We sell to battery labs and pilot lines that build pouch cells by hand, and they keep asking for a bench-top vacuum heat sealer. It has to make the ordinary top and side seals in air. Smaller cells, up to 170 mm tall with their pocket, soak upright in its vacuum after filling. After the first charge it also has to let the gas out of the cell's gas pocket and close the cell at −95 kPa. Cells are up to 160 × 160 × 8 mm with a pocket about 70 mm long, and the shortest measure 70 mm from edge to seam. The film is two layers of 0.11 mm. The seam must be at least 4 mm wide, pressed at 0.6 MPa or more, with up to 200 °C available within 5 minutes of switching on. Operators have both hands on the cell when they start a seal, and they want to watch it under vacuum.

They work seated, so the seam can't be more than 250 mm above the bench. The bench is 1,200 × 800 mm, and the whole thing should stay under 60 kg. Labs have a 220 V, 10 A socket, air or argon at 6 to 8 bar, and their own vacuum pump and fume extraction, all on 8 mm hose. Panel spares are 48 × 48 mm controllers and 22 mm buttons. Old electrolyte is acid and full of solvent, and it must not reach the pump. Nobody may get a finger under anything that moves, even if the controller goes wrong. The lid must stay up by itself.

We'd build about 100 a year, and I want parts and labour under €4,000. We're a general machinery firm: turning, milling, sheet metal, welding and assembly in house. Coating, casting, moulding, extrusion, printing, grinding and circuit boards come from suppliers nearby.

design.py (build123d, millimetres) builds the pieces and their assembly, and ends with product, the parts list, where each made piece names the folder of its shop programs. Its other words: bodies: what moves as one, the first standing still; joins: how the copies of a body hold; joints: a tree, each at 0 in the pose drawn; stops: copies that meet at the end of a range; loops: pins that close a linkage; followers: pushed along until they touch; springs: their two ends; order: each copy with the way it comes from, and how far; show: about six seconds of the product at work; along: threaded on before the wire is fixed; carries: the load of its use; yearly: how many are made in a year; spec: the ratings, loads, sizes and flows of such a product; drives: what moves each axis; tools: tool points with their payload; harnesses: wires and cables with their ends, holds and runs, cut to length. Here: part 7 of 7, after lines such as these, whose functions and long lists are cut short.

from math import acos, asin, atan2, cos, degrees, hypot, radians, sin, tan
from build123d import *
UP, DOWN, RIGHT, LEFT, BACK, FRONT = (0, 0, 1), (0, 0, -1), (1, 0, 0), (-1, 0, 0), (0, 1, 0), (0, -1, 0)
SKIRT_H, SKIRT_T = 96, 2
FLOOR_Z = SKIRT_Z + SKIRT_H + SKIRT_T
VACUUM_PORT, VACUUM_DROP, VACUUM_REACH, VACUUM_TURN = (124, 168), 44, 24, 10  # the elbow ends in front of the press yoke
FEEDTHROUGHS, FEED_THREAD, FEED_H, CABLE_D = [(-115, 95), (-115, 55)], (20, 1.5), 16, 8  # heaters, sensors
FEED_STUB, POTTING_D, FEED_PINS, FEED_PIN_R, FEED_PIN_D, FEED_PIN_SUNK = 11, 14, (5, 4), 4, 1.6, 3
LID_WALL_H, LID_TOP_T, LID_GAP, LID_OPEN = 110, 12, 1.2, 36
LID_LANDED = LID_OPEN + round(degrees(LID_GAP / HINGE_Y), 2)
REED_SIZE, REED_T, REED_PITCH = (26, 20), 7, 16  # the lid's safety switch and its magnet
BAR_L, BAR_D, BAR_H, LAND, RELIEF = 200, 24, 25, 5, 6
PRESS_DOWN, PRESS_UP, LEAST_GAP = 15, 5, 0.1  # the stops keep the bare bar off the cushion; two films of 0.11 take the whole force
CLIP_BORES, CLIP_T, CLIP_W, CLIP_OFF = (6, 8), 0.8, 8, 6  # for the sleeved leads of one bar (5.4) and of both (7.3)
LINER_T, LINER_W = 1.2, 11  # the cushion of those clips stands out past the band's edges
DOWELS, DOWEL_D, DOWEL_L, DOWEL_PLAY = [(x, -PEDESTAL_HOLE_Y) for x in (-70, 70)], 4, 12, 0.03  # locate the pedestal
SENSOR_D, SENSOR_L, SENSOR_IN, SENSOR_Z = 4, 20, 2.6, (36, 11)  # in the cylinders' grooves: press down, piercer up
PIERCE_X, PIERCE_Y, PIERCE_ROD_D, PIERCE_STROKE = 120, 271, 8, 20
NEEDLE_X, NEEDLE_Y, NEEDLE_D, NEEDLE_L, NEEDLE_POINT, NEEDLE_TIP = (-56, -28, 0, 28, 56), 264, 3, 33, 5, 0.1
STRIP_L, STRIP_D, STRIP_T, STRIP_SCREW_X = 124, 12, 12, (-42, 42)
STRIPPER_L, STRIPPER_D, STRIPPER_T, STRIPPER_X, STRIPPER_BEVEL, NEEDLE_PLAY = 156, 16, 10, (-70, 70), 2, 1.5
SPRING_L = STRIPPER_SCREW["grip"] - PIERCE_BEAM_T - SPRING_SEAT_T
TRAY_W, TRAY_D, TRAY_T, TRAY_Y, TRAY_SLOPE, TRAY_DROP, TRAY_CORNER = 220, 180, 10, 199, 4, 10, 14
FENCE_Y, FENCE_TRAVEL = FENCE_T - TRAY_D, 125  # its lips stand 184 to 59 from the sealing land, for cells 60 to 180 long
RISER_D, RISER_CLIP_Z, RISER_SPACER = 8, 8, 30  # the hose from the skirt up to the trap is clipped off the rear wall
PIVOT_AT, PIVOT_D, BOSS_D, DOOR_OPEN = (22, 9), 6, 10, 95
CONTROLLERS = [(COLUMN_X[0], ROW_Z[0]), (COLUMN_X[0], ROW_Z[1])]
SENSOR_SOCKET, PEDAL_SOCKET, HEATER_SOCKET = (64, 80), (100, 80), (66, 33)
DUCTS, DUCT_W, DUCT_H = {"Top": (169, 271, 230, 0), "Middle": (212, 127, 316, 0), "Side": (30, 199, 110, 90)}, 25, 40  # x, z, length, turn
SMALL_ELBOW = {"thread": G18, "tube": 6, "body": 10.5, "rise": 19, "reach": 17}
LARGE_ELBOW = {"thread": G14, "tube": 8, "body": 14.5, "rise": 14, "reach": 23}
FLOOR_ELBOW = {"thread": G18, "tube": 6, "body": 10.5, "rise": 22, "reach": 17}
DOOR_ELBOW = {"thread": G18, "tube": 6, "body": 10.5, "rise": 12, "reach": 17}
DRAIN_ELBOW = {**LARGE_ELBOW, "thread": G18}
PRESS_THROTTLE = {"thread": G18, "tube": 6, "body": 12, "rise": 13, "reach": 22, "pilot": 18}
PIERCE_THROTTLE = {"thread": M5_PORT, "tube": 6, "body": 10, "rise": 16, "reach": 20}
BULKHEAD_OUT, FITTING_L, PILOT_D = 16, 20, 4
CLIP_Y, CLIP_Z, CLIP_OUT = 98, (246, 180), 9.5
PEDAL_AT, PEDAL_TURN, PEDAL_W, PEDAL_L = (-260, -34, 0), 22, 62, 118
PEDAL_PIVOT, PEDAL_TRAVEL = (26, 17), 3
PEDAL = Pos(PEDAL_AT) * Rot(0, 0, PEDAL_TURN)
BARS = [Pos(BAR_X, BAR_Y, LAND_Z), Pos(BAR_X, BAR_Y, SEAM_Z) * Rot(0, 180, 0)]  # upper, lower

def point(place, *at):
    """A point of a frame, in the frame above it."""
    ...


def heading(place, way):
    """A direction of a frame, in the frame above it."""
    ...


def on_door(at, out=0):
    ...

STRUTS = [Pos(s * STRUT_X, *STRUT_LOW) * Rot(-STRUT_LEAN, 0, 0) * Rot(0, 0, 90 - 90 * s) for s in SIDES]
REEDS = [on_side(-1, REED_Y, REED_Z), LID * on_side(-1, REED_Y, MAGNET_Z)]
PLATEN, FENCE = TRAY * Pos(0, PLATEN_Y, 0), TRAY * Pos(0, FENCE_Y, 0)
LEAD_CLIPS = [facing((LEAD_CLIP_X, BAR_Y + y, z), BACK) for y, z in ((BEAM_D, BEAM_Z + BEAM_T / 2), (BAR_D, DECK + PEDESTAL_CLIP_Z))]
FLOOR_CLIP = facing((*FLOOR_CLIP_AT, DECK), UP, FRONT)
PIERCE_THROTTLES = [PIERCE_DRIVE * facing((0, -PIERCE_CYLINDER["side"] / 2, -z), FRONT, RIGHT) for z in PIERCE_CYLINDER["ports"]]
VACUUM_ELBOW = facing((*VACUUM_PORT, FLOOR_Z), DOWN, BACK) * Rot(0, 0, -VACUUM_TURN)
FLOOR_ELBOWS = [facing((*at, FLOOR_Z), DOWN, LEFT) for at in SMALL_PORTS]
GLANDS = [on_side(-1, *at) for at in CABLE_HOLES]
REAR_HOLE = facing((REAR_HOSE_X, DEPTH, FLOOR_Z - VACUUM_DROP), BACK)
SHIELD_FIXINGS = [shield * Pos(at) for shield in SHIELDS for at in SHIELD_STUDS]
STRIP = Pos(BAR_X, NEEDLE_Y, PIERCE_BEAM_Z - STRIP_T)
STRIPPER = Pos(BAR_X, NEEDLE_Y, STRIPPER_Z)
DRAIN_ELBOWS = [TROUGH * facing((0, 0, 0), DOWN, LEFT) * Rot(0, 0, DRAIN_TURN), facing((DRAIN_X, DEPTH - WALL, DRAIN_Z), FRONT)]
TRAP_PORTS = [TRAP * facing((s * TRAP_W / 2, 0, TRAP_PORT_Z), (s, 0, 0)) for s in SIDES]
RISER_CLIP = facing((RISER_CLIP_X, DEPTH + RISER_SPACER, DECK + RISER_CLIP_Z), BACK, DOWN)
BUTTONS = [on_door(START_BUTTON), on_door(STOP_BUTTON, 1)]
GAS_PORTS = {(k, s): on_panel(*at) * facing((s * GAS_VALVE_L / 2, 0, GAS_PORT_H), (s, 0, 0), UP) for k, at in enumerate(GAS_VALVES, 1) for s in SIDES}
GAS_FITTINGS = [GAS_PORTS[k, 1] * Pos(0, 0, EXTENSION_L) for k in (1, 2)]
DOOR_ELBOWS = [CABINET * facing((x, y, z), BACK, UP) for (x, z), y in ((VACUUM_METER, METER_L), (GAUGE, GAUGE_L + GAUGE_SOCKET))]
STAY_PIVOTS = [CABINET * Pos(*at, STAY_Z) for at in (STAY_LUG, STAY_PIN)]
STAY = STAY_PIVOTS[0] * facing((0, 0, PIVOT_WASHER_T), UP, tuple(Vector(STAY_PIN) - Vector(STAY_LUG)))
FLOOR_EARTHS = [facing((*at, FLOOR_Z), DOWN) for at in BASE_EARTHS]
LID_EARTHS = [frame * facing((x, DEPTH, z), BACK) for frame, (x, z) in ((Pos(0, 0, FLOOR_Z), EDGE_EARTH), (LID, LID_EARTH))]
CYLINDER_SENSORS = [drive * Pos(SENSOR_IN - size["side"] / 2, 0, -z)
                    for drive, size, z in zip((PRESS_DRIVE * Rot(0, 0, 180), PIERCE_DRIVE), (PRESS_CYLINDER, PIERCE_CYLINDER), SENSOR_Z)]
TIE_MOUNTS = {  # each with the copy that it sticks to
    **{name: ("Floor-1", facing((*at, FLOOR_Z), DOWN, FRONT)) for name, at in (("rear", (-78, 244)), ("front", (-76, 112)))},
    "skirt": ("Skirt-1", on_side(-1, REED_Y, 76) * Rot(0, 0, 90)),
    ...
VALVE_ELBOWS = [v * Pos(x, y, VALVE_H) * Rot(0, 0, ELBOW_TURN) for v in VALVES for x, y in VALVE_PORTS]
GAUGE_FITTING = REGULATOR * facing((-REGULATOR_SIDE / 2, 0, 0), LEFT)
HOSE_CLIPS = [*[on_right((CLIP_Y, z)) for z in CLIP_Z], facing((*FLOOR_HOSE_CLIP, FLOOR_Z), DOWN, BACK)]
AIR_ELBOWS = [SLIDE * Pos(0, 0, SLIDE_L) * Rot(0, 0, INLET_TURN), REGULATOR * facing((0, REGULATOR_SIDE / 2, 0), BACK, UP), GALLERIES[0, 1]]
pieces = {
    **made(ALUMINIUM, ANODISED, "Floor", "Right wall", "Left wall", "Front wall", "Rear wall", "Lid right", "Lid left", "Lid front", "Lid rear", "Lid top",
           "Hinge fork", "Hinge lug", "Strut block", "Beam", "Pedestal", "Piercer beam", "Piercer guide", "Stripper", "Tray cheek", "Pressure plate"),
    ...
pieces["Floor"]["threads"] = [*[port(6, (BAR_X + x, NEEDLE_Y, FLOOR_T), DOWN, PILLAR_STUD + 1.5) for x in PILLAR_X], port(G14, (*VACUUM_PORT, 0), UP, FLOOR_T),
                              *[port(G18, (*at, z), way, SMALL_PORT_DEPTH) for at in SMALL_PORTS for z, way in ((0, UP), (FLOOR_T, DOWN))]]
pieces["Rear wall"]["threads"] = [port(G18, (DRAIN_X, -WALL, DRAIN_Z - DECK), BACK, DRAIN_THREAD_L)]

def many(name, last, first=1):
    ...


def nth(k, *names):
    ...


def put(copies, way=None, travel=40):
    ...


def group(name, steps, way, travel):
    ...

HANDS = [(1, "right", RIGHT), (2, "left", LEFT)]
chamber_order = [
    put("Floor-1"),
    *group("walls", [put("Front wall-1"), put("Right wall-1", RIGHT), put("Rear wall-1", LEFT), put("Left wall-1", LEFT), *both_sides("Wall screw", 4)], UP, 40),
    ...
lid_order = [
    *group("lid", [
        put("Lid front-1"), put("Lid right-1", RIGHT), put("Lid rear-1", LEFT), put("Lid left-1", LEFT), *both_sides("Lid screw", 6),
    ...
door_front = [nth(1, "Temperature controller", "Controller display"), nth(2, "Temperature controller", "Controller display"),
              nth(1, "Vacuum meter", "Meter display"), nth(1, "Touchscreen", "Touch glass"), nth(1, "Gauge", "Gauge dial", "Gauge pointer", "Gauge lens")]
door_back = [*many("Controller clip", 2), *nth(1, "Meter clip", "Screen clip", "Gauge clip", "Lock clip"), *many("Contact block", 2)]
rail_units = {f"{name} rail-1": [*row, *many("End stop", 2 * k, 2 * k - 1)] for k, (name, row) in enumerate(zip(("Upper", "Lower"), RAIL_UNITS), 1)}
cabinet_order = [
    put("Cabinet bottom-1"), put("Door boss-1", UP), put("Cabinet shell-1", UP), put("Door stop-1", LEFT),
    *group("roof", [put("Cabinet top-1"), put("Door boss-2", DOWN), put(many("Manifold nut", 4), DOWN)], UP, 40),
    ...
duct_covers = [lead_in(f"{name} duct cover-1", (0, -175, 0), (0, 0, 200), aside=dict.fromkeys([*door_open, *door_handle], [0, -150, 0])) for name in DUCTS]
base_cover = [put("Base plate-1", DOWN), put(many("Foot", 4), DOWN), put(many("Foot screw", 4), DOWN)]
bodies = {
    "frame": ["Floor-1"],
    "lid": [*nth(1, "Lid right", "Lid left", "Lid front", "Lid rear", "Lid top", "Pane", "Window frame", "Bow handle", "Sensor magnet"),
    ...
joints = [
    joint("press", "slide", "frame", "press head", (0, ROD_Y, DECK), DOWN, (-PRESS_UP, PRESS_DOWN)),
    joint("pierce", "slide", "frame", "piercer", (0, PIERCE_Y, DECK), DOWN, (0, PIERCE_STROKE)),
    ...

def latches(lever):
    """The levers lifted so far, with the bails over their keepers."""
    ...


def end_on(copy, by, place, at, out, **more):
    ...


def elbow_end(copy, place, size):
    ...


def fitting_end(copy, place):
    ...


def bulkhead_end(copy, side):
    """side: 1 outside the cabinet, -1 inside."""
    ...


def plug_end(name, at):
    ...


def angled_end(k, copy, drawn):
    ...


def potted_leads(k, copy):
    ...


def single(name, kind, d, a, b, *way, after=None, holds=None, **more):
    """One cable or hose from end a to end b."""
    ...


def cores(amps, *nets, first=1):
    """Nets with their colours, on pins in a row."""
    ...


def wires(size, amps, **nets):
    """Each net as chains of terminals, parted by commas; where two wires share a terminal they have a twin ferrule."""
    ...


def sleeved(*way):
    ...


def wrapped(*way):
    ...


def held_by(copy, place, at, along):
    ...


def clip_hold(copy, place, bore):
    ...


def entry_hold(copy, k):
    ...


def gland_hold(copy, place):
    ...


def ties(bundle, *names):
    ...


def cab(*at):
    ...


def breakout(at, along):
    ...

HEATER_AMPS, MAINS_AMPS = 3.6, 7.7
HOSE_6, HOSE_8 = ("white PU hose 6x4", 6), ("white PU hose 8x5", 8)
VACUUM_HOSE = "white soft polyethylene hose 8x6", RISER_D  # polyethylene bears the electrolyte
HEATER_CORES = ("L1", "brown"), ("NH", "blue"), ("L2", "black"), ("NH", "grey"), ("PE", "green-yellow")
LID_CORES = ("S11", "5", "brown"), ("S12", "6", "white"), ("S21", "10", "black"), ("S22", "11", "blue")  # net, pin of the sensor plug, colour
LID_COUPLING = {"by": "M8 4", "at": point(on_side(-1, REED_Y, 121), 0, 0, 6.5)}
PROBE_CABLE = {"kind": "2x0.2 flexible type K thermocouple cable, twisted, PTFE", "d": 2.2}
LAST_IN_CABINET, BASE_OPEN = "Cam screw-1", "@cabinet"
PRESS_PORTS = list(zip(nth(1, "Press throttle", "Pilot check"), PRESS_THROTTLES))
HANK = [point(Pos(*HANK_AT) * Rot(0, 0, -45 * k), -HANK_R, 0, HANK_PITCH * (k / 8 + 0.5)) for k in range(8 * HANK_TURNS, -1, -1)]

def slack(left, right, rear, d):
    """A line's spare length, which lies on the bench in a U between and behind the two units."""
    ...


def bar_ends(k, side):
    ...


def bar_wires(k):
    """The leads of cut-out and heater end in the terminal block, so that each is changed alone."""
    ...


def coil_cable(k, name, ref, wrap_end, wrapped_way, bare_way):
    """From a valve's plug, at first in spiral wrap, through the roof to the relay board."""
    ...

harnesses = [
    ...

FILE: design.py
    {"name": "Door hoses", "after": LAST_IN_CABINET,
     "ends": {"chamber": bulkhead_end("Small bulkhead-1", -1), "air": fitting_end("Gauge fitting-1", GAUGE_FITTING),
              **{name: elbow_end(f"Door elbow-{k}", DOOR_ELBOWS[k - 1], DOOR_ELBOW) for k, name in enumerate(("meter", "gauge"), 1)}},
     "holds": {**ties(14, "roof1", "roof2", "door_tie"), **ties(6, "gauge_tie")},
     "runs": [["chamber", 255, cab(352, 128, 112), cab(338, 105, 180), cab(328, 86, 268), "roof2"], ["air", 150, cab(358, 118, 236), cab(338, 92, 278), "roof2"],
              wrapped("roof2", 140, "roof1", 210, cab(75, 82, 286), cab(34, 48, 276), "door_tie"), ["door_tie", 76, "meter"],
              ["door_tie", 105, cab(148, 11, 264), "gauge_tie", 100, "gauge"]],
     "cables": [{"kind": HOSE_6[0], "d": HOSE_6[1], "from": a, "to": b} for a, b in (("chamber", "meter"), ("air", "gauge"))]},
    single("Pump hose", *HOSE_8, elbow_end("Pump elbow-1", GAS_PORTS[1, -1], LARGE_ELBOW), bulkhead_end("Large bulkhead-1", -1), 145, cab(298, 106, 44), after="Inlet nut-1"),
    single("Vent port hose", *HOSE_8, elbow_end("Vent elbow-1", GAS_PORTS[2, -1], LARGE_ELBOW), bulkhead_end("Large bulkhead-2", -1), 150, cab(300, 106, 84), after="Inlet nut-1"),
    {"name": "Cylinder hoses", "after": BASE_OPEN,
     "ends": {**{f"v{k}": elbow_end(f"Valve elbow-{k}", place, SMALL_ELBOW) for k, place in enumerate(VALVE_ELBOWS, 1)},
              **{f"c{k}": elbow_end(copy, place, PRESS_THROTTLE) for k, (copy, place) in enumerate(PRESS_PORTS, 1)},
              **{f"c{k + 2}": elbow_end(f"Piercer throttle-{k}", place, PIERCE_THROTTLE) for k, place in enumerate(PIERCE_THROTTLES, 1)}},
     "holds": {"top": breakout((422, 93, 343), DOWN), "entry": entry_hold("Bundle grommet-1", 0), "fan": {"at": [-105, 146, 94], "along": [0.7, 0.7, 0]},
               **{f"clip{k}": held_by(f"Hose clip-{k}", place, (0, 0, CLIP_OUT), BACK) for k, place in enumerate(HOSE_CLIPS, 1)}},
     "runs": [["v1", 62, "top"], ["v2", 53, "top"], ["v3", 70, "top"], ["v4", 63, "top"],
              sleeved("top", 98.5, "clip1", 66, "clip2", 1215, [-358, 175, 132], [-358, 260, 118], [-376, 370, 45], *slack(-380, -150, 590, 15), [-200, 340, 62], [-238, 200, 112],
                      [-222, 146, 96], "entry", 50, "clip3", 35, "fan"),
              ["fan", 105, "c1"], ["fan", 110, "c2"], ["fan", 135, [-70, 205, 94], "c3"], ["fan", 135, [-70, 205, 80], "c4"]],
     "cables": [{"kind": HOSE_6[0], "d": HOSE_6[1], "from": f"v{k}", "to": f"c{k}"} for k in range(1, 5)]},
    single("Pilot hose", "white PU hose 4x2.5", PILOT_D,
           *[end_on(copy, "fitting", place, (-PRESS_THROTTLE["pilot"], 0, PRESS_THROTTLE["rise"]), LEFT) for copy, place in PRESS_PORTS],
           68, [-24, 260, 81.5], after="Pilot check-1"),
    single("Supply hose", *HOSE_8, elbow_end("Air elbow-2", AIR_ELBOWS[1], LARGE_ELBOW), elbow_end("Air elbow-3", AIR_ELBOWS[2], LARGE_ELBOW), 90),
    single("Chamber hose", *VACUUM_HOSE, end_on("Vacuum elbow-1", "fitting", VACUUM_ELBOW, (VACUUM_REACH, 0, VACUUM_DROP), RIGHT),
           fitting_end("Trap fitting-1", TRAP_PORTS[0]), 120, "skirt", 92, "riser", 170, after=BASE_OPEN,
           holds={"skirt": held_by("Guard grommet-1", REAR_HOLE, (0, 0, -SKIRT_T / 2), UP), "riser": clip_hold("Riser clip-1", RISER_CLIP, RISER_D)}),
    single("Drain hose", *VACUUM_HOSE, elbow_end("Drain elbow-1", DRAIN_ELBOWS[0], DRAIN_ELBOW),
           {**elbow_end("Drain elbow-2", DRAIN_ELBOWS[1], DRAIN_ELBOW), "after": "@trough"}, 54, after="Drain elbow-1"),
    single("Vacuum hose", *VACUUM_HOSE, fitting_end("Vacuum fitting-1", GAS_FITTINGS[0]), fitting_end("Trap fitting-2", TRAP_PORTS[1]),
           900, [-322, 245, 36], [-330, 350, 6], *slack(-336, -190, 610, 8)[:4], [-186, 510, 60], [-186, 400, 150]),
    {"name": "Sensing and vent hoses", "after": BASE_OPEN,
     "ends": {**{f"port{k}": elbow_end(f"Floor elbow-{k}", place, FLOOR_ELBOW) for k, place in enumerate(FLOOR_ELBOWS, 1)},
              "cabinet1": bulkhead_end("Small bulkhead-1", 1), "cabinet2": fitting_end("Vent fitting-1", GAS_FITTINGS[1])},
     "holds": {"far": {"at": [-328, 255, 88], "along": [0, 0.95, -0.3]}, "near": {"at": [-218, 230, 76], "along": [0, -0.95, 0.3]},
               **{f"entry{k}": entry_hold(f"Hose grommet-{k}", k) for k in (1, 2)}},
     "runs": [["cabinet1", 95, "far"], ["cabinet2", 67, "far"], wrapped("far", 805, [-346, 370, 26], *slack(-356, -172, 560, 14), [-196, 350, 24], "near"),
              ["near", 91, "entry1", 19.5, "port1"], ["near", 70, "entry2", 19.5, "port2"]],
     "cables": [{"kind": HOSE_6[0], "d": HOSE_6[1], "from": f"port{k}", "to": f"cabinet{k}"} for k in (1, 2)]},
    {"name": "Bar leads", "after": "Clip screw-3",  # the sleeves are of glass fibre, not plastic, and the ferrules have no collars
     "ends": {**bar_ends(1, 1), **bar_ends(2, -1), "power": angled_end(0, "Potting-1", "Power plug-1"), "signal": angled_end(1, "Signal potting-1", "Signal plug-1")},
     "holds": {**{name: clip_hold(f"Lead clip liner-{k}", LEAD_CLIPS[k - 1], CLIP_BORES[0] + 2 * LINER_T) for k, name in enumerate(("beam", "pedestal"), 1)},
               "floor": clip_hold("Floor clip liner-1", FLOOR_CLIP, CLIP_BORES[1] + 2 * LINER_T),
               "fork1": {"at": [-20, 248, 268], "along": RIGHT}, "fork2": {"at": [-20, 240, 142], "along": RIGHT}},
     "runs": [sleeved("heater1", 115, [-103, 226, 251], [-88, 240, 256], [-55, 249, 264], "fork1"), sleeved("cutout1", 41, [-41, 240, 272], "fork1"),
              ["fork1", 42, [6, 248, 267], "block1"], sleeved("fork1", 54, "beam"),
              ["earth1", 80, [-24, 234, 260], [-32, 236, 276], [-48, 245, 281], "beam"], ["probe1", 100, [-12, 238, 258], [-24, 241, 277], [-44, 246, 284], "beam"],
              sleeved("heater2", 135, [-103, 226, 201], [-88, 240, 190], [-56, 244, 162], "fork2"), sleeved("cutout2", 70, [-43, 240, 160], "fork2"),
              ["fork2", 42, [6, 238, 139], "block2"], sleeved("fork2", 54, "pedestal"),
              ["earth2", 90, [-28, 234, 192], [-42, 234, 160], "pedestal"], ["probe2", 104, [-12, 237, 190], [-38, 235, 158], "pedestal"],
              sleeved("beam", 245, [-108, 246, 255], [-106, 246, 170], [-102, 215, 136], "floor"), sleeved("pedestal", 95, [-96, 220, 144], "floor"),
              sleeved("floor", 66, "power"), ["floor", 108, [-94, 110, 145], "signal"]],
     "wires": [*bar_wires(1), *bar_wires(2)],
     "cables": [{**PROBE_CABLE, "from": "signal", "to": f"probe{k}", "cores": cores(0, (f"K{k}+", "green"), (f"K{k}-", "white"), first=2 * k - 1)} for k in (1, 2)]},
    {"name": "Lid earth",
     "ends": {name: end_on(f"Lid earth screw-{k}", "ring M4", LID_EARTHS[k - 1], (0, 0, 0), out, row=heading(LID_EARTHS[k - 1], UP))
              for k, name, out in ((1, "floor", FRONT), (2, "lid", LEFT))},
     "runs": [["floor", 150, [30, 320, 200], "lid"]], "wires": [["PE", "floor.1", "lid.1", "2.5 mm2 flex green-yellow"]]},
    {"name": "Heater cable", "after": BASE_OPEN,  # its earth core is the longest, and so the last to tear
     "ends": {"plug": plug_end("Large", HEATER_SOCKET), "cores": {"by": "strip", "at": point(GLANDS[0], 0, 0, -22), "along": RIGHT}, "chamber": potted_leads(0, "Potting-1"),
              **{name: end_on(f"Floor earth screw-{k}", "ring M4", FLOOR_EARTHS[k - 1], (0, 0, 0), FRONT, row=DOWN) for k, name in enumerate(("earth", "bars"), 1)}},
     "holds": {"gland": gland_hold("Cable gland-1", GLANDS[0])},
     "runs": [["plug", 915, [-299, 138, 40], [-297, 200, 44], [-304, 320, 5], *slack(-316, -208, 490, CABLE_D), [-228, 320, 5], [-240, 200, 20], [-239, 136, 33], "gland", 31, "cores"],
              sleeved("cores", 90, "chamber"), ["cores", 130, [-144, 110, 60], [-156, 110, 96], "earth"], ["chamber", 75, [-126, 102, 80], [-142, 106, 96], "bars"]],
     "wires": [*[[net, f"cores.{k}", f"chamber.{k}", f"1.0 mm2 silicone {colour}", HEATER_AMPS] for k, (net, colour) in enumerate(HEATER_CORES[:4], 1)],
               *wires("1.0 mm2 silicone green-yellow", 0, PE="cores.5 earth.1, bars.1 chamber.5")],
     "cables": [{"kind": "5x1.0 silicone cable", "d": CABLE_D, "from": "plug", "to": "cores", "cores": cores(HEATER_AMPS, *HEATER_CORES)}]},
    {"name": "Sensor cable", "after": BASE_OPEN,  # the screen ends on the plug's shell, by a tail that isn't listed
     "ends": {"plug": plug_end("Small", SENSOR_SOCKET), "chamber": potted_leads(1, "Signal potting-1"),
              "LID": {**LID_COUPLING, "out": DOWN, "mates": "Lid switch lead.b", "fitted_in_place": True},  # a socket that is wired on the spot
              **{name: end_on(f"Cylinder sensor-{k}", "lead", CYLINDER_SENSORS[k - 1], (-SENSOR_IN - 2, 0, 0), LEFT) for k, name in enumerate(("DOWN", "UP"), 1)}},
     "holds": {"gland": gland_hold("Sensor gland-1", GLANDS[1]), **{name: {"at": point(GLANDS[1], 0, 0, out), "along": RIGHT} for name, out in (("split", 48), ("fork", -25))},
               **ties(4, "skirt"), **ties(3, "rear"), **ties(5, "front")},
     "runs": [sleeved("plug", 900, [-288, 116, 90], [-274, 165, 92], [-280, 260, 45], [-288, 350, 6], *slack(-298, -226, 460, 9), [-246, 320, 6], [-256, 200, 28], [-266, 105, 40],
                      "split", 39, "gland"),
              ["gland", 34, "fork", 80, "chamber"], ["split", 85, [-212, 46, 40], [-195, 30, 54], "skirt", 15, "LID"],
              ["fork", 145, [-110, 68, 48], [-80, 85, 88], "front"], ["front", 150, [-60, 136, 104], [-10, 148, 96], [12, 166, 78], "DOWN"],
              ["front", 132.5, "rear", 128, [-66, 285, 104], [-18, 304, 102], "UP"]],
     "cables": [{"kind": "4x0.25 screened type K compensating cable, PTFE", "d": 4.6, "from": "plug", "to": "chamber",
                 "cores": cores(0, ("K1+", "green"), ("K1-", "white"), ("K2+", "green"), ("K2-", "white"))},
                {"kind": "4x0.14 cable", "d": 3.9, "from": "plug", "to": "LID",
                 "cores": [[net, pin, str(k), colour, 0.03] for k, (net, pin, colour) in enumerate(LID_CORES, 1)]},
                *[{"kind": "2x0.14 cable", "d": 2.7, "from": "plug", "to": net, "cores": [["U24", "9", "1", "brown", 0.01], [net, pin, "2", "blue", 0.01]]}
                  for net, pin in (("DOWN", "7"), ("UP", "8"))]]},
    single("Lid switch lead", "4x0.14 cable", 3.9, end_on("Lid sensor-1", "lead", REEDS[0], (0, REED_SIZE[1] / 2, REED_T / 2), BACK),
           {**LID_COUPLING, "out": UP, "mates": "Sensor cable.LID"}, 27.5, "wall", 15, after=BASE_OPEN, holds=ties(4, "wall"),
           cores=cores(0.03, *[(net, colour) for net, _, colour in LID_CORES])),
    single("Pedal cable", "2x0.5 cable", 5, plug_end("Pedal", PEDAL_SOCKET),
           end_on("Pedal base-1", "lead", PEDAL, (0, PEDAL_L / 2 - 4, 8), BACK), 1425, [-285, 152, 72], [-275, 190, 42], [-310, 205, 26], [-338, 172, 25], *HANK, [-314, 68, 6],
           cores=cores(0.01, ("P24", "brown"), ("PEDAL", "white"))),
    coil_cable(1, "Press", "J2", (339, 69, 340), [78, cab(347, 94, 378), cab(343, 72, 360)], [58, "roof", 110, cab(330, 130, 276), cab(336, 165, 278)]),
    coil_cable(2, "Pierce", "J3", (323, 75, 340), [118, cab(349, 118, 385), cab(336, 88, 385), cab(328, 73, 362)], [63, "roof", 95, cab(314, 140, 277), cab(319, 165, 276)]),
]


def sealed(plate, walls):
    """Anaerobic flange sealant makes the screwed joints of a box tight."""
    return [[*nth(1, wall, other), "glue"] for k, wall in enumerate(walls) for other in (plate, walls[k - 1])]


CHAMBER_WALLS, LID_WALLS = ("Front wall", "Right wall", "Rear wall", "Left wall"), ("Lid front", "Lid right", "Lid rear", "Lid left")

product = {
    "name": "Pouch cell vacuum heat sealer, 200 mm",
    "yearly": 100,
    "pieces": pieces,
    "bodies": bodies,
    "joins": [  # threadlocker secures the rod, shoulder and stripper screws, the ball studs and the door's pivots; port threads have sealant
        ["Skirt back-1", "Skirt-1", "weld"],  # all welds are TIG stitches, ground flush outside
        *[[copy, "Skirt-1", "weld"] for copy in many("Corner plate", 4) + many("Foot plate", 4)],
        *[[copy, "Cabinet shell-1", "weld"] for copy in nth(1, "Cabinet top", "Cabinet bottom", "Door stop")],
        ["Door boss-1", "Cabinet bottom-1", "weld"], ["Door boss-2", "Cabinet top-1", "weld"],
        ["Stay lug-1", "Door-1", "weld"], ["Loom bar-1", "Door-1", "weld"],
        *[[f"Foot nut-{k}", f"Foot plate-{k}", "press"] for k in range(1, 5)],
        *[[copy, "Cabinet top-1", "press"] for copy in many("Manifold nut", 4)],
        *[[copy, "Skirt back-1", "press"] for copy in many("Guard nut", 4)],
        *[[copy, "Skirt-1", "press"] for copy in many("Shield stud", len(SHIELD_FIXINGS))],
        *[[copy, "Cabinet shell-1", "press"] for copy in many("Hanger nut", 2) + many("Plate standoff", 4)],
        *[[copy, "Mounting plate-1", "press"] for copy in many("Board standoff", 4)],
        *[[f"Hinge bush-{k}", f"Hinge lug-{k}", "press"] for k in (1, 2)],
        *[[copy, "Floor-1", "press"] for copy in many("Pedestal dowel", len(DOWELS))], ["Dip tube-1", "Trap head-1", "press"],
        *sealed("Floor", CHAMBER_WALLS), *sealed("Lid top", LID_WALLS),
        *[[f"{size} {copy}", f"{name} guide-{k}", "press"] for size, name in (("Large", "Press"), ("Small", "Piercer")) for k in (1, 2)
          for copy in (f"bush-{k}", f"bush-{k + 2}", f"wiper-{k}")],
        *[[f"Stop collar-{k}", f"Press rod-{k}", "clamp"] for k in (1, 2)],
        ["Cushion-1", "Anvil bar-1", "snap"],  # its foot spreads under the dovetail's lips
        *[[copy, "Cabinet bottom-1", "glue"] for copy in many("Cabinet pad", 4)],
        *[[f"Tie mount-{k}", on, "glue"] for k, (on, _) in enumerate(TIE_MOUNTS.values(), 1)],
        *[[copy, "Cabinet shell-1", "glue"] for copy in many("Hose clip", 2)], ["Hose clip-3", "Floor-1", "glue"],
        *[["Rim seal-1", copy, "glue"] for copy in nth(1, *CHAMBER_WALLS)],  # bedded in silicone sealant, which also closes the groove's four joints
        *[[copy, "Potting-1", "glue"] for copy in ("Feedthrough-1", *many("Feedthrough pin", FEED_PINS[0]))],  # bonded by the epoxy itself
        *[[copy, "Signal potting-1", "glue"] for copy in ("Signal feedthrough-1", *many("Signal pin", FEED_PINS[1]))],
        *[[copy, "Pane-1", "glue"] for copy in many("Window gasket", 2)],  # self-adhesive
        ["Hot surface sign-1", "Front wall-1", "glue"],
        ["Meter display-1", "Vacuum meter-1", "glue"], ["Gauge dial-1", "Gauge-1", "glue"], ["Gauge lens-1", "Gauge-1", "press"],
        ["Gauge pointer-1", "Gauge-1", "press"],  # on the spindle of the gauge's movement, which turns it
        *[[clip, unit[0], "clamp"] for clip, unit in zip(door_back, [*door_front, ["Lock housing-1"]])],
        *[[copy, on, "snap"] for on, row in rail_units.items() for copy in row],
        *[[f"{name} duct cover-1", f"{name} duct-1", "snap"] for name in DUCTS],
        ["Cylinder sensor-1", "Press cylinder-1", "clamp"], ["Cylinder sensor-2", "Piercer cylinder-1", "clamp"],
    ],
    "joints": joints,
    "loops": [*[{"between": [f"{hand} strut rod", "frame"], "at": point(STRUTS[k - 1], 0, 0, 0), "axis": RIGHT, "type": "ball"} for k, hand, _ in HANDS],
              {"between": ["door stay", "frame"], "at": point(STAY_PIVOTS[1], 0, 0, 1), "axis": UP, "type": "slot", "along": heading(STAY, RIGHT)}],
    "followers": [{"joint": "stripper", "between": ["Stripper-1", "Trough-1"], "toward": -1}],

    "springs": [{"copy": f"Stripper spring-{k}", "from": ["stripper", point(STRIPPER, x, 0, 0)], "to": ["piercer", point(STRIPPER, x, 0, SPRING_L)]}
                for k, x in enumerate(STRIPPER_X, 1)],
    "stops": [
        {"joint": "press", "at": PRESS_DOWN, "between": ["Stop collar-1", "Stop nut-1"]},
        {"joint": "press", "at": -PRESS_UP, "between": ["Press piston-1", "Press cylinder-1"]},
        *[{"joint": "pierce", "at": at, "between": ["Piercer piston-1", "Piercer cylinder-1"]} for at in (0, PIERCE_STROKE)],
        {"joint": "stripper", "at": 0, "between": ["Stripper screw-1", "Piercer beam-1"]},
        *[{"joint": "fence", "at": at, "between": [copy, "Tray-1"]} for copy, at in zip(many("Fence screw", 2), (0, FENCE_TRAVEL))],
        *[{"joint": "tray height", "at": at, "between": ["Thumb screw-1", "Tray bracket-1"]} for at in (0, TRAY_DROP)],
        {"joint": "lid", "at": 0, "between": ["Hinge lug-1", "Hinge fork-1"]},
        {"joint": "lid", "at": LID_LANDED, "between": ["Lid front-1", "Front wall-1"]},  # under vacuum; by hand it stops on the rim seal
        {"joint": "door", "at": 0, "between": ["Door-1", "Door stop-1"]},
        {"joint": "door", "at": DOOR_OPEN, "between": ["Door stay-1", "Door pivot-4"]},
    ],
    # Forces at 6 bar (rated) and 8 bar (peak) on bores of 40 and 25.
    "drives": [
        {"joint": "press", "by": ["Press cylinder-1", "Press piston-1"], "rated": 750, "peak": 1000, "speed": 50, "brake": True},  # the brake is the pilot check, which traps the air
        {"joint": "pierce", "by": ["Piercer cylinder-1", "Piercer piston-1"], "rated": 290, "peak": 390, "speed": 80, "brake": False},  # the seals' friction holds its 10 N
    ],
    "tools": [
        {"on": "Sealing bar-1", "at": point(BARS[0], 0, LAND / 2, 0), "payload_kg": 0},
        {"on": "Needle-3", "at": point(STRIP, 0, 0, STRIP_T - NEEDLE_L), "payload_kg": 0},
        {"on": "Tray-1", "at": point(PLATEN, 0, 0, 0), "payload_kg": 0.8},  # a cell of 180 x 180 x 10
    ],
    "carries": [{"on": ["Tray-1"], "newtons": 8}],
    "harnesses": harnesses,
    "order": [*chamber_order, *lid_order, *group("cabinet", cabinet_order, UP, 100), *duct_covers, *base_cover, put(nth(1, "Pedal base", "Pedal pin", "Treadle"), FRONT, 100)],
    "show": [
        {"move": {"start": 3, "press": -PRESS_UP}, "seconds": 0.3},
        {"move": {"start": 0, "lid": LID_OPEN}, "seconds": 0.9},
        {"move": latches(70), "seconds": 0.3},
        *[{"move": latches(lever), "seconds": 0.15} for lever in (35, 0)],
        {"move": {"pedal": PEDAL_TRAVEL}, "seconds": 0.3},
        {"move": {"pedal": 0, "pierce": PIERCE_STROKE}, "seconds": 0.4},
        {"move": {"pierce": 0}, "seconds": 0.4},
        {"move": {"press": PRESS_DOWN}, "seconds": 0.6},
        {"move": {"press": 0}, "seconds": 0.5},
        *[{"move": latches(lever), "seconds": 0.15} for lever in (35, 70)],
        {"move": dict.fromkeys(latches(0), 0), "seconds": 0.3},
        {"move": {"lid": 0}, "seconds": 0.9},
    ],
    "spec": {
        "grams": 50000,
        "volts": 220, "watts": 1700, "ip": 20,
        "hot": dict.fromkeys(many("Heater", 2), 250),  # the sheaths while heating up; the bars are held at 180 to 200 C
        "mates": [["Air elbow-1", "push-in 8"], ["Large bulkhead-1", "push-in 8"], ["Large bulkhead-2", "push-in 8"], ["Floor-1", "G1/4 port", [*VACUUM_PORT, FLOOR_Z], DOWN],
                  ["Door-1", "22 hole", point(BUTTONS[0], 0, 0, 0), FRONT], ["Door-1", "cutout 48", point(on_door(CONTROLLERS[0]), 0, 0, 0), FRONT]],
        "work": [{"drive": "press", "by": "fluid", "out": "press", "travel": PRESS_UP + PRESS_DOWN, "newtons": 600, "rated": 750},  # 0.6 MPa on a seam of 200 x 5
                 {"drive": "pierce", "by": "fluid", "out": "pierce", "travel": PIERCE_STROKE, "newtons": 150, "rated": 290}],
        "loads": [{"joint": "press", "newtons": 1000}],
        "flows": [{"of": "air", "bar": 1, "in": point(TRAP_PORTS[0], 0, 0, -8), "out": point(TRAP_PORTS[1], 0, 0, -8), "bore": 5}],  # the vacuum line through the trap; its pressure is -0.95 bar
    },
}
